**Kick-off: raised floor panel with pedestals**

Fit-out contractors for computer rooms and offices want a raised floor with cables, pipes and cooling air running underneath. We will supply it as single bays: one lift-out panel with its pedestals. Bays must extend in every direction, with neighbouring bays sharing supports. Plan for 200,000 bays a year. It is a middle-priced product: contractors compare prices, but they remember floors that rattle.

**Fixed by others**
- 600 mm module to EN 12825; any panel fits any place.
- Slab of 30 MPa concrete. Feet are glued down or held with M8 anchors.
- The site's earth wire ends in an M6 ring lug.

**Targets**
- Finished floor 250 mm above the slab, adjustable by at least 20 mm up and down, settable to 0.5 mm, and staying put under traffic.
- At the 250 mm setting, at least 180 mm clear height between the pedestals. Each foot within 110 x 110 mm.
- 4,000 N on a 25 mm square anywhere on the panel, with no more than 2.5 mm of sag; no collapse below 12,000 N.
- 20 kN straight down on one pedestal without collapse.
- With a panel out, whatever still stands takes a person's step, 1,500 N, without a permanent bend.
- Panel no heavier than 15 kg, lifted out by one person with a suction lifter, without touching its neighbours.
- 1 megohm to 1 gigohm from walking surface to earth.
- The void may be an air plenum at up to 50 Pa; keep leakage low.
- No leaning or creeping when loaded trolleys brake.

Indoor use, with mopping and knocks to panel edges.

We have presses, welding, tube and strip working, board pressing and sawing. Regular suppliers cover castings, machining, extrusion, moulding, plating, cold heading and fasteners.

## Design

**A castor in the worst place**

The hard case is a small load at the middle of a panel's edge. I design for 4,450 N there, 22,750 N down one pedestal and 1,960 N on any open framework, each somewhat above the brief.

Take the edge as a beam about 510 mm long, with some 250 mm of panel width working. A plain 32 mm wood board (E about 3,000 MPa) sags 4,450 x 510³ / (48 x 3,000 x 250 x 32³/12) = 6 mm. That fails. A steel skin underneath and a hard laminate on top make the section nearly four times as stiff, so bending drops to about 1.6 mm. Shear and the give of the supports come on top; I estimate 2.0 to 2.5 mm in all, to be tested.

The steel skin takes the pull. The moment is 4,450 x 0.51 / 4 = 567 N m; over a lever of about 22 mm that is 26 kN, or 103 MPa in 1 mm of steel 250 mm wide. At 12,000 N the same steel sees 278 MPa. Soft DX51D coil may tear at 270, so the backing is S350GD, which yields at 350 MPa and costs a little more. Half the thickness would see about double, too much for either. So the panel is 1 mm S350GD, 29.5 mm core and 1.5 mm anti-static phenolic laminate.

For the core I weigh calcium sulphate board against MDF. Calcium sulphate is stiffer, and stronger in compression, but the core is 10.5 litres, and at 1.5 kg/l it weighs 15.7 kg before any skin goes on. The limit is 15 kg for the whole panel. MDF at 0.75 kg/l gives 7.9 kg; with 2.8 kg of steel and 0.9 kg of laminate and edging the panel comes to about 11.5 kg. I take MDF, which has less reserve at the ultimate load; whether it is enough stays open.

**Lifting one panel out of a tight floor**

The panel measures 599.8 mm over its edges, which lean inwards by 3 degrees towards the bottom. It therefore clears its neighbours as soon as it rises. Its weight alone holds it down, so nothing needs undoing.

Backing, core and covering are glued with the board and laminate oversize, then sawn in one pass. The saw is set from the steel's edges and passes 0.1 mm outside them, so it never cuts steel. A 1 mm conductive PVC band closes each side against knocks and mop water, and carries static down past the insulating core. At 10⁴ ohm m the four bands together give 10⁴ x 0.032 / 0.0024 = 0.13 megohm, so the covering sets the floor's resistance.

**Height, and keeping it**

Each pedestal is a tube on a foot, a threaded stud sliding in the tube, and a nut on the stud that rests on the tube's end. The M18 x 2.5 stud runs in an 18.4 mm bore. One flat of the nut, a sixth of a turn, moves the head 0.42 mm. The lead angle is 2.8 degrees, well below the friction angle, so load can't drive the nut round.

Traffic might still shake it. A second nut would lock it, but it takes another 9 mm: with this tube the downward travel drops from 25 to 16 mm, and a tube 9 mm shorter would guide the stud less. I use a bought M4 set screw with a brass tip, sunk in one flat of the nut, which spares the stud's thread.

Under 22,750 N the 22 x 1.8 mm tube has 114 mm² and sees 199 MPa of 355. The stud's 15 mm relief has 177 mm² and sees 129 MPa. At the lowest setting the relief lies partly inside the nut, so 6.5 mm of thread carries the load, at about 99 MPa in shear. Even soft C10C breaks only at some 320 MPa, or 185 in shear. At the top of the range 52.5 mm of stud is still in the tube. At the bottom, a collar on the stud meets the nut 2.5 mm below the framework, where a spanner still swings.

The foot is a 95 mm square pressed from 2.5 mm S355. A raised boss with four sunken beads stiffens it, and a central well puts the tube's seat directly on the slab. The seat has 357 mm², so the concrete sees 64 MPa. That is above its 30 MPa strength, but a small patch confined by the concrete around it carries about three times as much.

**What ties the heads together**

Free-standing pedestals would be cheaper. But each foot would then resist a braking trolley through its own glue, and a round stud in a round tube turns with its nut. So four stringers join the heads. They also support the panel's edges and close the joints against air.

A stringer is a roll-formed box, 28 x 18 mm in 2 mm galvanised S355, with an open seam below. At 1,960 N mid-span the moment is 1,960 x 510 / 4 = 250 N m; with a section modulus of about 723 mm³ that is 346 MPa of 355. A deeper box would be stronger, but would take the spanner's room at the lowest setting. A groove 1.5 mm deep along the top sinks the screw heads 1 mm below the panel and nests in a trough in the head's arm.

The head plate is 4 mm S355: four arms tapped M6, with four pitches engaged, and four lobes between them that carry the panel corners. Arms not used by this bay take the next bay's stringers. One lobe has a tapped M6 hole for the earth lug, which goes between a toothed and a plain washer from below.

A moulded conductive PVC gasket covers each head. Its pad is 3 mm thick, level with the PVC strips that fill the stringers' grooves, so corners and edges bear together. Upright lugs on it locate the panels with 0.58 mm of play a side, and their pointed tops catch a panel lowered 1.5 mm out of place.

**Making and assembling it**

At 200,000 to 800,000 pedestals a year, depending on how many are shared, press tools, cold heading, roll forming and moulds all pay. Pressed parts keep one sheet thickness and sloped walls; the stud and nut are headed in C10C; stringer and strips keep one section along their length. Screws and washers are bought.

Tube is welded to foot and stud to head plate, and each pair is then zinc plated; a 10 mm hole in the foot drains the tube. The nut goes on the stud with its lock screw, the thread is staked below it, and the gasket's four pegs push into the head. On site the feet are set on the grid, the heads dropped in, and the earth screw fitted. Then come the stringers, their screws and strips. With the stringers keeping the studs from turning, the heads are levelled and locked, and last comes the panel.

**Checking against the brief**

- Module: 599.8 mm in 600 as drawn. For any panel to fit any place, sawing and banding must keep within the 0.2 mm joint, which trial panels have to show.
- Height: met, 250 mm with 25 mm each way for the 20 asked, settable to 0.42 mm or finer. Staying put under traffic: to be tested.
- Clear height: met, 199 mm under the stringers against 180.
- Foot: met, 95 mm square within 110, with 9 mm holes for M8.
- 4,000 N with 2.5 mm of sag: to be tested; my estimate at 4,450 N reaches the limit.
- 12,000 N without collapse: to be tested. This is my main doubt, and the price of the light core. The steel would see 103 x 12,000 / 4,450 = 278 MPa, of the 350 at which S350GD yields. If the board crushes first, a denser one must replace it; the mass leaves 3.5 kg. A load at a panel's corner, about 18 mm off the pedestal's axis, also bends the stud. Alone, its 15 mm relief would see some 650 MPa and fail; what the stringers take of that must be worked out, and a thicker stud and tube fitted if it is too little.
- 20 kN on a pedestal: tube, stud, nut and slab hold 22,750 N by the sums above; the head plate is to be tested. A weak screed over the slab would need its own check.
- 1,500 N step: met at mid-span on a stringer's centreline, with 265 MPa of 355. A step on its edge, which twists the open box, near its end, where it bends the head's arm, or on a bare head is to be tested. There is almost nothing left above 1,960 N.
- Panel mass: met, about 11.5 kg of 15; the whole bay is 17.6 kg. Lifting out by one person: met. Without touching the neighbours: missed when a panel lies against the next one, as it can, since its 0.58 mm of play is more than the 0.2 mm joint. Lifted level, each millimetre of rise parts them by 1 x tan 3° = 0.05 mm, but thicker lugs must bring the play under half the joint.
- Earth lug: met, with an M6 hole in one lobe of each head.
- Resistance to earth: to be tested, with the chosen laminate.
- Mopping and knocks: to be tested on the banded edges.
- Air leakage: to be tested. The strips stop short of the screws, so each stringer end leaks a little.
- Trolleys braking: to be tested.
- Rattling: to be tested, with the panel loose on its PVC and the heads levelled by hand with their nuts.
- Cost: not costed.

I see three more weak spots, all still open. Nothing stops a head being lifted out of its tube, so the fitter has to respect the 25 mm. Wound higher, a pedestal could tip under someone, so the stud's thread is staked 52 mm from its lower end once the nut is on, at the cost of a press stroke. Two flats, 0.6 mm deep and 3 mm high, spread the crests into the groove, and the nut jams there with about 50 mm of stud still in the tube. Whether the staked spot still slides in the bore, with 0.2 mm a side, and holds against a spanner must be checked. With the soft core, I expect a small spot at the tips of the head plate's slots to yield under an edge load; a thicker plate or wider slots must prevent it. And if two neighbouring panels are pushed apart as far as their lugs allow, the joint opens from 0.2 to about 1.4 mm, which the thicker lugs must cure too.

design.py (build123d, millimetres) builds the pieces and their assembly, and ends with product, the parts list, where each made piece names the folder of its shop programs. Its other words: bodies: what moves as one, the first standing still; joins: how the copies of a body hold; joints: a tree, each at 0 in the pose drawn; after: joints that move first; holds_by: the pair that keeps a setting, or hand, or load; stops: copies that meet at the end of a range; couples: gears, screws, belts and cables; order: each copy with the way it comes from, and how far; show: about six seconds of the product at work; comes_out: pulls right out; carries: the load of its use; yearly: how many are made in a year; spec: the ratings, loads, sizes and flows of such a product; tools: tool points with their payload.

FILE: design.py
"""One bay of a raised access floor: a loose panel on four stringers and four adjustable pedestals."""
from math import cos, radians, tan

from build123d import *


GRID = 600
FLOOR_HEIGHT = 250
TRAVEL = 25  # up and down from the nominal height

PANEL_SIDE = GRID - 0.2  # over the edge strips; leaves a joint to the next panel
COVERING_T = 1.5
CORE_T = 29.5
BACKING_T = 1  # takes the pull of the rated load at an edge
BACKING_SET = 0.1  # the sizing cut is set from the steel's edges and passes them by this; hot melt fills the step
EDGE_T, GLUE_T = 1, 0.1
EDGE_LEAN = 3  # degrees, so that the panel lifts clear of its neighbours
PANEL_T = BACKING_T + CORE_T + COVERING_T
LEAN = tan(radians(EDGE_LEAN))
COVERING_SIDE = PANEL_SIDE - 2 * (EDGE_T + GLUE_T)
CORE_SIDE = COVERING_SIDE - 2 * COVERING_T * LEAN
BACKING_SIDE = CORE_SIDE - 2 * (CORE_T * LEAN + BACKING_SET)
EDGE_L = PANEL_SIDE - EDGE_T  # each strip covers the end of the next
EDGE_SECTION = [(0, 0), (PANEL_T * LEAN, -PANEL_T), (PANEL_T * LEAN + EDGE_T, -PANEL_T), (EDGE_T, 0)]  # (inward, up) from the panel's upper edge

# Base plate
BASE_SIDE, BASE_T, BASE_CORNER = 95, 2.5, 5
ANCHOR_D, ANCHOR_PITCH = 9, 68  # ISO 273 medium, for M8 anchors
BOSS_R, BOSS_H, BOSS_SLOPE = 38, 2.5, 40
BEAD_R, BEAD_W, BEAD_ARC = 24.5, 11, 48
WELL_R = 12.5  # the tube's seat lies on the slab; the weld bead that fills the well is left off
DRAIN_D = 10  # drains the tube in the plating baths
FORM_R = 2  # inside radius of pressed forms

# Tube, stud and nut
TUBE_D, TUBE_L = 22, 160
TUBE_WALL = 1.8  # drawn tube, whose bore guides the stud
STUD_D, STUD_PITCH = 18, 2.5  # ISO metric M18
STUD_L, STUD_POINT = 130, 1.5  # over 50 stay in the tube at the top of the range
NECK_D = 15  # a relief lets the nut run up to the collar
STAKE_H, STAKE_DEPTH = 3, 0.6  # two flats, over a pitch high, close the thread below the nut
FLANGE_D, FLANGE_T = 36, 7  # carries the head plate
COLLAR_D = 21  # stops the nut where a spanner still swings under the stringers
SPIGOT_D = 12  # centres the head plate
NUT_AF, NUT_H, NUT_CHAMFER = 27, 9, 30  # the outline of ISO 4035 M18
LOCK_D, LOCK_PITCH, LOCK_L = 4, 0.7, 4  # lock screw, sunk below the nut's far flat
LOCK_TIP_D, LOCK_TIP_OUT, LOCK_TIP_IN = 1.9, 0.9, 1  # its brass tip spares the stud's thread
LOCK_ANGLE = 45

# Head plate
HEAD_R, HEAD_T = 42.5, 4  # under the gasket
ARM_R, ARM_W = 45, 19
SLOT_W, SLOT_ROOT = 5, 34
TROUGH_W, TROUGH_ROOT, TROUGH_CORNER = 13, 31, 6
SCREW_R, SCREW_D, SCREW_PITCH = 39, 6, 1  # ISO metric M6, also in the free arms for the next bay
SPIGOT_HOLE = SPIGOT_D + 0.4
PEG_R, PEG_HOLE = 13, 4  # over the stud's flange, clear of the lobes that carry the panels
LOBE_ANGLE = 45  # the lobes lie between the arms
TOOTHED_T, WASHER_T = 0.7, 1.6  # the site's earth lug goes between these two washers

# Stringer
STRINGER_W, STRINGER_H = 28, 18
STRINGER_T, STRINGER_BEND, SEAM_W = 2, 2, 1  # a box with an open seam underneath
GROOVE_H, GROOVE_SLOPE = 1.5, 25  # sinks the screw heads, and lies in the arms' troughs
STRINGER_END, STRIP_END = 33, 48  # from a pedestal's axis
FLOOR_END = ARM_R + 1  # the box's floor ends short of the arm
STRINGER_L = GRID - 2 * STRINGER_END
STRINGER_R = STRINGER_BEND + STRINGER_T
RIDGE_SPAN = STRINGER_W - 2 * STRINGER_R
RISE, EASE = tan(radians(GROOVE_SLOPE)), tan(radians(GROOVE_SLOPE / 2))
GROOVE_TOP = RIDGE_SPAN / 2 - STRINGER_R * EASE  # half widths, where the slopes meet the ridges' level and the floor
GROOVE_FOOT = GROOVE_TOP - GROOVE_H / RISE
SCREW_SPAN, SCREW_HOLE = GRID - 2 * SCREW_R, 6.6
STRIP_L = GRID - 2 * STRIP_END
STRIP_T = 1  # hard, and level with the head gaskets, so that the panel's edges bear on the stringers
STRIP_FOOT = GROOVE_FOOT - STRINGER_BEND * EASE
STRIP_HALF = [(RIDGE_SPAN / 2, STRIP_T), (RIDGE_SPAN / 2, 0), (GROOVE_TOP, 0), (STRIP_FOOT, -GROOVE_H)]
STRIP_SECTION = [(-y, z) for y, z in STRIP_HALF] + STRIP_HALF[::-1]

# Head gasket
GASKET_R, GASKET_HOLE = 45, 15
LOBE_HOLE_R, LOBE_HOLE = 35, 7
GASKET_T = STRINGER_T + STRIP_T
NOTCH_W, NOTCH_ROOT = ARM_W + 2 * SLOT_W, STRINGER_END - 0.5
SKIRT_T, SKIRT_H = 1.8, 4.5
LUG_R, LUG_L, LUG_T, LUG_H, LUG_DRAFT = 18, 13, 2.4, 5, 3
LUG_TIP, LUG_SLOPE = 0.5, 25  # the lugs' pointed tops lead the panel in
LUG_ROOT = 0.3  # stays clear of the edge strips
PEG_D, PEG_L, PEG_LEAD = PEG_HOLE + 0.1, 3.5, 0.5  # pushed into the head plate by hand
RIB_W, RIB_H = 0.6, 0.3  # each peg grips by four crush ribs
DRAFT, ROOT_R = 1, 0.6

# Heights
PANEL_Z = FLOOR_HEIGHT - PANEL_T
HEAD_Z = PANEL_Z - GASKET_T  # the head plate's top face
SCREW_Z = HEAD_Z + STRINGER_T - GROOVE_H
NUT_Z = BASE_T + TUBE_L
COLLAR_L = HEAD_Z - HEAD_T - FLANGE_T - (NUT_Z + NUT_H + TRAVEL)
THREAD_L = STUD_L - HEAD_T - FLANGE_T - COLLAR_L - STUD_PITCH
STAKE_TOP = NUT_Z - TRAVEL - (HEAD_Z - STUD_L) - 0.5  # from the stud's lower end, just clear of the nut at the top of the range

EARTH_HOLE = Vector(LOBE_HOLE_R, 0).rotate(Axis.Z, LOBE_ANGLE)  # M6, for an earth screw from below
ON = (Align.CENTER, Align.CENTER, Align.MIN)
UNDER = (Align.CENTER, Align.CENTER, Align.MAX)


def level(shape, z):
    """The edges that lie flat at a height."""
    return shape.edges().filter_by(Plane.XY).filter_by_position(Axis.Z, z - 0.01, z + 0.01)


def sized_layer(side, thickness):
    """A layer of the panel, with the lean of the sizing cut."""
    with BuildPart() as layer:
        with BuildSketch(Plane.XY.offset(thickness)):
            Rectangle(side, side)
        extrude(amount=-thickness, taper=EDGE_LEAN)
    return layer.part


def make_covering():
    return sized_layer(COVERING_SIDE, COVERING_T)


def make_core():
    return sized_layer(CORE_SIDE, CORE_T)


def make_backing():
    with BuildPart() as backing:
        Box(BACKING_SIDE, BACKING_SIDE, BACKING_T, align=ON)
    return backing.part


def make_edge_strip():
    with BuildPart() as strip:
        with BuildSketch(Plane.YZ):
            Polygon(*EDGE_SECTION, align=None)
        extrude(amount=PANEL_SIDE / 2, both=True)
        for end in (-1, 1):  # the ends lean with the panel's sides
            split(bisect_by=Plane((end * EDGE_L / 2, 0, 0), z_dir=(-end, 0, LEAN)))
    return strip.part


def base_form(z, side=BASE_SIDE):
    """All that lies below the pressed sheet's layer z above its underside."""
    shift, grow = (depth * tan(radians(BOSS_SLOPE / 2)) for depth in (z, BASE_T - z))
    run = 1 / tan(radians(BOSS_SLOPE))
    hollow, crest = FORM_R + BASE_T - z, FORM_R + z
    with BuildPart() as form:
        with BuildSketch(Plane.XY.offset(z)):
            RectangleRounded(side, side, BASE_CORNER)
        extrude(amount=-z - BASE_T)
        with Locations((0, 0, z)):  # round boss
            Cone(BOSS_R + shift, BOSS_R + shift - BOSS_H * run, BOSS_H, align=ON)
        with BuildSketch(Plane.XY.offset(z + BOSS_H)):  # four beads reach down to the slab again
            for corner in range(45, 360, 90):
                with BuildLine(mode=Mode.PRIVATE) as path:
                    CenterArc((0, 0), BEAD_R, corner - BEAD_ARC / 2, BEAD_ARC)
                SlotArc(path.wire(), BEAD_W + 2 * grow)
        extrude(amount=-BOSS_H, taper=90 - BOSS_SLOPE, mode=Mode.SUBTRACT)
        with Locations((0, 0, z)):  # well for the tube
            Cone(WELL_R + grow, WELL_R + grow + BOSS_H * run, BOSS_H, align=ON, mode=Mode.SUBTRACT)
        fillet(level(form, z + BOSS_H), crest)
        fillet(level(form, z).filter_by(lambda edge: edge.position_at(0).length < side / 2), hollow)
    return form.part


def make_base_plate():
    upper, lower = base_form(BASE_T), base_form(0)
    with BuildPart() as base:
        add(upper)
        add(lower, mode=Mode.SUBTRACT)
        Hole(DRAIN_D / 2)
        with GridLocations(ANCHOR_PITCH, ANCHOR_PITCH, 2, 2):
            Hole(ANCHOR_D / 2)
    return base.part


def make_tube():
    with BuildPart() as tube:
        with BuildSketch():
            Circle(TUBE_D / 2)
            Circle(TUBE_D / 2 - TUBE_WALL, mode=Mode.SUBTRACT)
        extrude(amount=TUBE_L)
    return tube.part


def make_stud():
    with BuildPart() as stud:
        Cylinder(NECK_D / 2, STUD_L - HEAD_T, align=ON)
        Cylinder(STUD_D / 2, THREAD_L, align=ON)
        chamfer(level(stud, 0), STUD_POINT)
        with Locations((0, 0, STAKE_TOP)), GridLocations(STUD_D, 0, 2, 1):  # staked once the nut is on
            Box(2 * STAKE_DEPTH, STUD_D, STAKE_H, align=UNDER, mode=Mode.SUBTRACT)
        with Locations((0, 0, STUD_L - HEAD_T)):
            Cylinder(COLLAR_D / 2, FLANGE_T + COLLAR_L, align=UNDER)
            Cylinder(FLANGE_D / 2, FLANGE_T, align=UNDER)
            Cylinder(SPIGOT_D / 2, HEAD_T, align=ON)
    return stud.part


NUT_R = NUT_AF / 2 / cos(radians(30))
NUT_BEVEL = (NUT_R - NUT_AF / 2) * tan(radians(NUT_CHAMFER))


def make_nut():
    with BuildPart() as nut:
        with BuildSketch(Plane.XZ):
            Polygon((0, 0), (NUT_AF / 2, 0), (NUT_R, NUT_BEVEL), (NUT_R, NUT_H - NUT_BEVEL), (NUT_AF / 2, NUT_H), (0, NUT_H), align=None)
        revolve(axis=Axis.Z)
        with BuildSketch():
            RegularPolygon(NUT_R, 6)
        extrude(amount=NUT_H, mode=Mode.INTERSECT)
        Hole(STUD_D / 2)
        with BuildSketch(Plane.XZ):
            with Locations((0, NUT_H / 2)):
                Circle(LOCK_D / 2)
        extrude(amount=NUT_R, mode=Mode.SUBTRACT)
    return nut.part


def head_form(z, radius=ARM_R):
    """All that lies below the pressed sheet's layer z under its top face."""
    grow = GROOVE_H / RISE + z * EASE
    with BuildPart() as form:
        with Locations((0, 0, -z)):
            Box(6 * ARM_R, 6 * ARM_R, 3 * HEAD_T - z, align=UNDER)
        with BuildSketch(Plane.XY.offset(-z)):  # a trough in each arm takes the stringer's groove
            with PolarLocations(TROUGH_ROOT + ARM_R / 2, 4):
                RectangleRounded(ARM_R + 2 * grow, TROUGH_W + 2 * grow, TROUGH_CORNER + z * EASE)
        extrude(amount=-GROOVE_H, taper=90 - GROOVE_SLOPE, mode=Mode.SUBTRACT)
        fillet(level(form, -z - GROOVE_H), FORM_R + z)
        fillet(level(form, -z).filter_by(lambda edge: edge.length < 2 * ARM_R), FORM_R + HEAD_T - z)
        Cylinder(radius, 8 * HEAD_T, mode=Mode.INTERSECT)
    return form.part


def make_head_plate():
    upper, lower = head_form(0), head_form(HEAD_T)
    with BuildPart() as head:
        add(upper)
        add(lower, mode=Mode.SUBTRACT)
        with BuildSketch():
            Circle(HEAD_R)
            with PolarLocations(ARM_R / 2, 4):
                Rectangle(ARM_R + 1, ARM_W)
            with PolarLocations(ARM_R, 4):  # slots for the stringers' legs
                with GridLocations(0, ARM_W + SLOT_W, 1, 2):
                    SlotOverall(2 * (ARM_R - SLOT_ROOT + SLOT_W / 2), SLOT_W, mode=Mode.SUBTRACT)
            Circle(SPIGOT_HOLE / 2, mode=Mode.SUBTRACT)
            with PolarLocations(SCREW_R, 4):
                Circle(SCREW_D / 2, mode=Mode.SUBTRACT)
            with Locations(EARTH_HOLE):
                Circle(SCREW_D / 2, mode=Mode.SUBTRACT)
            with PolarLocations(PEG_R, 4, start_angle=LOBE_ANGLE):
                Circle(PEG_HOLE / 2, mode=Mode.SUBTRACT)
        extrude(amount=-2 * HEAD_T, mode=Mode.INTERSECT)
    return head.part


def make_head_gasket():
    with BuildPart() as lug:
        with BuildSketch():
            Rectangle(LUG_L, LUG_T)
        extrude(amount=LUG_H, taper=LUG_DRAFT)
        for side in (-1, 1):
            split(bisect_by=Plane((0, side * LUG_TIP / 2, LUG_H), z_dir=(0, -side, -tan(radians(LUG_SLOPE)))))
    with BuildPart() as peg:
        Cylinder(PEG_D / 2, PEG_L, align=UNDER)
        chamfer(level(peg, -PEG_L), PEG_LEAD)
        with BuildSketch():
            Circle(PEG_D / 2 - RIB_H)
            with PolarLocations(PEG_D / 2, 4):
                Rectangle(PEG_D / 2, RIB_W)
        extrude(amount=-PEG_L, mode=Mode.INTERSECT)
    with BuildPart() as gasket:
        with BuildSketch() as pad:
            Circle(GASKET_R)
            with PolarLocations(GASKET_R, 4, start_angle=LOBE_ANGLE):
                Rectangle(2 * (GASKET_R - NOTCH_ROOT), NOTCH_W, mode=Mode.SUBTRACT)
            fillet(pad.vertices().sort_by_distance((0, 0))[:8], ROOT_R)
        extrude(amount=GASKET_T, taper=DRAFT)
        with BuildSketch():  # skirt round each lobe
            add(pad.sketch)
            Circle(GASKET_R - SKIRT_T, mode=Mode.SUBTRACT)
        extrude(amount=-SKIRT_H, taper=DRAFT)
        with Locations((0, 0, GASKET_T)), PolarLocations(LUG_R, 4, start_angle=LOBE_ANGLE):  # lugs locate the panels' corners
            add(lug.part)
        fillet(level(gasket, GASKET_T).filter_by(lambda edge: edge.center().length < NOTCH_ROOT - SKIRT_T), LUG_ROOT)
        with PolarLocations(PEG_R, 4):
            add(peg.part)
        with BuildSketch(Plane.XY.offset(GASKET_T)):
            Circle(GASKET_HOLE / 2)
            with PolarLocations(LOBE_HOLE_R, 4):
                Circle(LOBE_HOLE / 2)
        extrude(amount=-GASKET_T, taper=DRAFT, mode=Mode.SUBTRACT)
    return gasket.part


def make_stringer():
    side = STRINGER_W / 2
    half = [(side, -STRINGER_H), (side, (side - GROOVE_TOP) * RISE), (GROOVE_FOOT, -GROOVE_H)]
    with BuildPart() as stringer:
        with BuildSketch(Plane.YZ) as section:
            Polygon(*half, *[(-y, z) for y, z in half[::-1]], align=None)
            fillet(section.vertices().sort_by(lambda corner: abs(corner.X))[:2], STRINGER_BEND)
            fillet(section.vertices().sort_by(lambda corner: abs(corner.X))[-4:], STRINGER_R)
            offset(amount=-STRINGER_T, mode=Mode.SUBTRACT)
            with Locations((0, -STRINGER_H)):
                Rectangle(SEAM_W, STRINGER_H, mode=Mode.SUBTRACT)
        extrude(amount=STRINGER_L / 2, both=True)
        with Locations((0, 0, -STRINGER_H)), GridLocations(GRID, 0, 2, 1):  # the ends drop over the heads' arms
            Box(2 * FLOOR_END, RIDGE_SPAN, STRINGER_H, mode=Mode.SUBTRACT)
        with GridLocations(SCREW_SPAN, 0, 2, 1):
            Hole(SCREW_HOLE / 2)
    return stringer.part


def make_stringer_strip():
    with BuildPart() as strip:
        with BuildSketch(Plane.YZ):
            Polygon(*STRIP_SECTION, align=None)
        extrude(amount=STRIP_L / 2, both=True)
    return strip.part


def make_stringer_screw():
    """M6 x 8 with a flat wafer head."""
    with BuildPart() as screw:
        Cylinder(10 / 2, 1.5, align=ON)
        Cylinder(SCREW_D / 2, 8, align=UNDER)
        chamfer(level(screw, 1.5) + level(screw, -8), 0.5)
        with BuildSketch(Plane.XY.offset(1.5)):
            RegularPolygon(1.5, 6, major_radius=False)
        extrude(amount=-2.5, mode=Mode.SUBTRACT)
    return screw.part


def make_earth_screw():
    """ISO 7380 M6 x 8."""
    with BuildPart() as screw:
        with BuildSketch(Plane.XZ):
            with BuildLine():
                Polyline((2.1, 3.3), (0, 3.3), (0, -8), (2.4, -8), (SCREW_D / 2, -7.4), (SCREW_D / 2, 0), (5.25, 0), (5.25, 0.5))
                RadiusArc((2.1, 3.3), (5.25, 0.5), 5.6)
            make_face()
        revolve(axis=Axis.Z)
        with BuildSketch(Plane.XY.offset(3.3)):
            RegularPolygon(2, 6, major_radius=False)
        extrude(amount=-2.1, mode=Mode.SUBTRACT)
    return screw.part


def make_lock_screw():
    """Set screw M4 x 4 with a brass tip, whose end lies at the origin."""
    with BuildPart() as screw:
        with Locations((0, 0, LOCK_TIP_OUT)):
            Cylinder(LOCK_D / 2, LOCK_L - LOCK_TIP_OUT, align=ON)
            chamfer(screw.edges().filter_by(GeomType.CIRCLE), 0.4)
            Cylinder(LOCK_TIP_D / 2, LOCK_TIP_IN, align=ON, mode=Mode.SUBTRACT)
        with BuildSketch(Plane.XY.offset(LOCK_L)):
            RegularPolygon(1, 6, major_radius=False)
        extrude(amount=-1.5, mode=Mode.SUBTRACT)
    return screw.part


def make_lock_tip():
    with BuildPart() as tip:
        Cylinder(LOCK_TIP_D / 2, LOCK_TIP_OUT + LOCK_TIP_IN, align=ON)
        chamfer(level(tip, 0), 0.15)
    return tip.part


def make_toothed_washer():
    """DIN 6797 A 6.4, pressed flat."""
    with BuildPart() as washer:
        with BuildSketch():
            Circle(11 / 2)
            Circle(6.4 / 2, mode=Mode.SUBTRACT)
            with PolarLocations(11 / 2, 8):
                Rectangle(2.4, 1.8, mode=Mode.SUBTRACT)
        extrude(amount=TOOTHED_T)
    return washer.part


def make_earth_washer():
    """ISO 7089 M6."""
    with BuildPart() as washer:
        Cylinder(12 / 2, WASHER_T, align=ON)
        Hole(6.4 / 2)
    return washer.part


# Pedestal n stands where side n begins
SIDES = [Rot(0, 0, angle) * Pos(0, -GRID / 2) for angle in range(0, 360, 90)]
CORNERS = [Pos(x * GRID / 2, y * GRID / 2) for x, y in ((-1, -1), (1, -1), (1, 1), (-1, 1))]
NUTS = [corner * Pos(0, 0, NUT_Z) * Rot(0, 0, LOCK_ANGLE + 90) for corner in CORNERS]
LOCKS = [nut * Pos(0, -STUD_D / 2, NUT_H / 2) * Rot(90, 0, 0) for nut in NUTS]
HEADS = [corner * Pos(0, 0, HEAD_Z) * Rot(0, 0, 90 * n) for n, corner in enumerate(CORNERS)]
EARTH = HEADS[2] * Pos(EARTH_HOLE) * Pos(0, 0, -HEAD_T) * Rot(180, 0, 0)  # the far pedestal is the bay's earthed one

if __name__ == "__main__":
    base_plate, tube, stud, nut, lock_screw = make_base_plate(), make_tube(), make_stud(), make_nut(), make_lock_screw()
    head_plate, head_gasket, edge_strip, lock_tip = make_head_plate(), make_head_gasket(), make_edge_strip(), make_lock_tip()
    stringer, stringer_strip, stringer_screw = make_stringer(), make_stringer_strip(), make_stringer_screw()
    assembly = Compound(children=[
        *[corner * base_plate for corner in CORNERS],  # Base plate
        *[corner * Pos(0, 0, BASE_T) * tube for corner in CORNERS],  # Tube
        *[place * nut for place in NUTS],  # Nut
        *[place * lock_screw for place in LOCKS],  # Lock screw
        *[place * lock_tip for place in LOCKS],  # Lock tip
        *[corner * Pos(0, 0, HEAD_Z - STUD_L) * stud for corner in CORNERS],  # Stud
        *[place * head_plate for place in HEADS],  # Head plate
        *[place * Rot(0, 0, LOBE_ANGLE) * head_gasket for place in HEADS],  # Head gasket
        EARTH * make_toothed_washer(),  # Toothed washer-1
        EARTH * Pos(0, 0, TOOTHED_T) * make_earth_washer(),  # Earth washer-1
        EARTH * Pos(0, 0, TOOTHED_T + WASHER_T) * make_earth_screw(),  # Earth screw-1
        *[side * Pos(0, 0, HEAD_Z + STRINGER_T) * stringer for side in SIDES],  # Stringer
        *[side * Pos(0, 0, HEAD_Z + STRINGER_T) * stringer_strip for side in SIDES],  # Stringer strip
        *[side * Pos(end * SCREW_SPAN / 2, 0, SCREW_Z) * stringer_screw for side in SIDES for end in (-1, 1)],  # Stringer screw
        Location((0, 0, PANEL_Z)) * make_backing(),  # Backing-1
        Location((0, 0, PANEL_Z + BACKING_T)) * make_core(),  # Core-1
        Location((0, 0, FLOOR_HEIGHT - COVERING_T)) * make_covering(),  # Covering-1
        *[side * Pos(-EDGE_T / 2, (GRID - PANEL_SIDE) / 2, FLOOR_HEIGHT) * edge_strip for side in SIDES],  # Edge strip
    ])

FOUR = (1, 2, 3, 4)
UP, DOWN = [0, 0, 1], [0, 0, -1]
LOCK_WAY = list(Vector(1, 0, 0).rotate(Axis.Z, LOCK_ANGLE))
TURN = 360 / STUD_PITCH  # degrees of the nut for each mm of height
PANEL_LOAD, PEDESTAL_LOAD, STRINGER_LOAD = 4450, 22750, 1960  # rated, in newtons
SLACK = 180  # degrees by which a lock screw is undone
UNLOCKED = {f"lock {n}": SLACK for n in FOUR}
LOCK = "set screw with brass tip M4 x 4, socket 2"
EARTH_POINT = ["Toothed washer-1", "Earth washer-1", "Earth screw-1"]


def copies(*names, count=4):
    return [f"{name}-{n + 1}" for name in names for n in range(count)]


def thread(male, d, pitch, start, end):
    return {"male": male, "d": d, "pitch": pitch, "from": list(start), "to": list(end)}


product = {
    "name": "Raised access floor bay",
    "yearly": 200000,

    "pieces": {
        "Base plate": {"folder": "base_plate", "material": "structural steel S355", "finish": "zinc steel"},  # cold-forming S355MC
        "Tube": {"folder": "tube", "material": "structural steel S355", "finish": "zinc steel"},
        "Nut": {"folder": "nut", "material": "cold-heading steel C10C", "finish": "zinc steel",
                "threads": [thread(False, STUD_D, STUD_PITCH, (0, 0, 0), (0, 0, NUT_H))]},
        "Lock screw": {"bought": LOCK, "material": "steel, 45H", "finish": "black steel", "grams": 0.18,
                       "threads": [thread(True, LOCK_D, LOCK_PITCH, (0, 0, LOCK_TIP_OUT), (0, 0, LOCK_L))]},
        "Lock tip": {"bought": LOCK, "material": "brass", "finish": "brass", "grams": 0.05},
        "Stud": {"folder": "stud", "material": "cold-heading steel C10C", "finish": "zinc steel",
                 "threads": [thread(True, STUD_D, STUD_PITCH, (0, 0, 0), (0, 0, THREAD_L))]},
        "Head plate": {"folder": "head_plate", "material": "structural steel S355", "finish": "zinc steel"},  # S355MC
        "Head gasket": {"folder": "head_gasket", "material": "PVC", "finish": "black plastic"},  # carbon-filled, 1e4 ohm m at most
        "Toothed washer": {"bought": "toothed lock washer DIN 6797 A 6.4", "material": "spring steel", "finish": "zinc steel", "grams": 0.3},
        "Earth washer": {"bought": "ISO7089 M6", "finish": "zinc steel"},
        "Earth screw": {"bought": "ISO7380 M6x8", "finish": "zinc steel"},
        "Stringer": {"folder": "stringer", "material": "structural steel S355", "finish": "zinc steel"},
        "Stringer strip": {"folder": "stringer_strip", "material": "PVC", "finish": "black plastic"},  # carbon-filled, 1e4 ohm m at most
        "Stringer screw": {"bought": "wafer head socket screw M6 x 8, head 10 x 1.5, yellow zinc", "material": "steel", "finish": "brass", "grams": 2.4,
                           "threads": [thread(True, SCREW_D, SCREW_PITCH, (0, 0, -8), (0, 0, 0))]},
        "Backing": {"folder": "backing", "material": "galvanised steel S350GD", "finish": "zinc steel"},
        "Core": {"folder": "core", "material": "MDF", "finish": "MDF"},
        "Covering": {"folder": "covering", "material": "phenolic laminate", "finish": "#e2e7df plastic"},  # anti-static, melamine-faced
        "Edge strip": {"folder": "edge_strip", "material": "PVC", "finish": "black plastic"},  # carbon-filled, 1e4 ohm m at most
    },
    "bodies": {
        "feet": copies("Base plate", "Tube"),  # four loose feet, which only the slab joins
        "deck": copies("Stud", "Head plate", "Head gasket", "Stringer", "Stringer strip") + copies("Stringer screw", count=8) + EARTH_POINT,
        "panel": ["Backing-1", "Core-1", "Covering-1"] + copies("Edge strip"),
        **{f"nut {n}": [f"Nut-{n}"] for n in FOUR},
        **{f"lock {n}": [f"Lock screw-{n}", f"Lock tip-{n}"] for n in FOUR},
    },
    "joins": [
        *[[f"Tube-{n}", f"Base plate-{n}", "weld"] for n in FOUR],  # MIG fillet, in the well
        *[[f"Stud-{n}", f"Head plate-{n}", "weld"] for n in FOUR],  # MIG fillet, round the flange
        *[[f"Head gasket-{n}", f"Head plate-{n}", "press"] for n in FOUR],  # by its four pegs, after plating
        *[[f"Stringer strip-{n}", f"Stringer-{n}", "glue"] for n in FOUR],  # self-adhesive, conductive
        *[[f"Edge strip-{n}", layer, "glue"] for n in FOUR for layer in ("Covering-1", "Core-1", "Backing-1")],  # conductive hot melt
        ["Backing-1", "Core-1", "glue"], ["Covering-1", "Core-1", "glue"],  # polyurethane, conductive under the covering
    ],
    "joints": [
        # The range is that of the setting; lifted further, the heads leave the tubes with their nuts
        {"name": "height", "type": "slide", "on": "feet", "moves": "deck", "at": list(NUTS[0].position), "axis": UP,
         "range": [-TRAVEL, TRAVEL], "comes_out": True, "after": UNLOCKED},
        # Each nut only rests on its tube's end, and is turned with a 27 mm spanner
        *[{"name": f"nut {n}", "type": "hinge", "on": "feet", "moves": f"nut {n}", "at": list(NUTS[n - 1].position), "axis": DOWN,
           "range": [-TRAVEL * TURN, TRAVEL * TURN], "after": UNLOCKED, "holds_by": [f"Lock tip-{n}", f"Stud-{n}"]} for n in FOUR],
        *[{"name": f"lock {n}", "type": "screw", "on": f"nut {n}", "moves": f"lock {n}", "at": list(LOCKS[n - 1].position),
           "axis": LOCK_WAY, "pitch": LOCK_PITCH, "range": [0, 7 * 360], "comes_out": True} for n in FOUR],
        {"name": "lift", "type": "slide", "on": "deck", "moves": "panel", "at": [0, 0, PANEL_Z], "axis": UP, "range": [0, 200], "comes_out": True},
    ],
    "couples": [  # nothing links the nuts: each lifts its own stud, and the fitter turns all four alike
        {"follows": "height", "drive": "nut 1", "ratio": 1 / TURN, "between": ["Stud-1", "Nut-1"]},
        *[{"follows": f"nut {n}", "drive": "height", "ratio": TURN, "between": [f"Nut-{n}", f"Stud-{n}"]} for n in FOUR[1:]],
    ],
    "stops": [
        {"joint": "height", "at": -TRAVEL, "between": ["Stud-1", "Nut-1"]},
        {"joint": "lift", "at": 0, "between": ["Backing-1", "Head gasket-1"]},
        *[{"joint": f"lock {n}", "at": 0, "between": [f"Lock tip-{n}", f"Stud-{n}"]} for n in FOUR],
    ],
    "order": [
        *[step for n in FOUR for step in (
            {"group": f"foot {n}", "steps": [{"put": [f"Base plate-{n}"]}, {"put": [f"Tube-{n}"], "from": UP, "travel": 20}]},
            {"put": [f"@foot {n}"], "from": UP, "travel": 20},
            {"group": f"head {n}", "steps": [
                {"put": [f"Stud-{n}"]},
                {"put": [f"Head plate-{n}"], "from": UP, "travel": 20},
                {"put": [f"Nut-{n}"], "from": DOWN, "travel": STUD_L},
                {"put": [f"Lock screw-{n}", f"Lock tip-{n}"], "from": LOCK_WAY, "travel": 10},
                {"put": [f"Head gasket-{n}"], "from": UP, "travel": 20}]},
            {"put": [f"@head {n}"], "from": UP, "travel": STUD_L})],
        *[{"put": [copy], "from": DOWN, "travel": 20} for copy in EARTH_POINT],
        {"put": copies("Stringer"), "from": UP, "travel": 40},
        {"put": copies("Stringer screw", count=8), "from": UP, "travel": 20},
        {"put": copies("Stringer strip"), "from": UP, "travel": 20},
        {"group": "panel", "steps": [
            {"put": ["Core-1"]},
            {"put": ["Backing-1"], "from": DOWN, "travel": 20},
            {"put": ["Covering-1"], "from": UP, "travel": 20},
            *[{"put": [f"Edge strip-{n}"], "from": list(SIDES[n - 1].position.normalized()), "travel": 20} for n in FOUR]]},
        {"put": ["@panel"], "from": UP, "travel": 50},
    ],
    "show": [
        {"move": {"lift": 200}, "seconds": 1.2},
        {"move": UNLOCKED, "seconds": 0.4},
        {"move": {"nut 1": TRAVEL * TURN}, "seconds": 1.6},
        {"move": {"nut 1": 0}, "seconds": 1.4},
        {"move": {lock: 0 for lock in UNLOCKED}, "seconds": 0.4},
        {"move": {"lift": 0}, "seconds": 1.2},
    ],
    "carries": [{"on": ["Covering-1"], "newtons": PANEL_LOAD}],
    "spec": {
        "size": [GRID + BASE_SIDE, GRID + BASE_SIDE, FLOOR_HEIGHT],
        "grams": 17600,
        "mates": [["Head plate-1", "M6"], ["Base plate-1", f"holes {ANCHOR_PITCH}"]],
        "swap": {"pull": UP, "grip": "Covering-1", "tools": True},  # with a suction lifter
        "loads": [{"on": "Covering-1", "newtons": PANEL_LOAD, "way": DOWN, "at": [0, 0, FLOOR_HEIGHT]},
                  {"on": "Stringer-1", "newtons": STRINGER_LOAD, "way": DOWN, "at": [0, -GRID / 2, SCREW_Z]},
                  {"on": "Head plate-1", "newtons": PEDESTAL_LOAD, "way": DOWN, "at": [-GRID / 2, -GRID / 2, HEAD_Z]}],
    },
}
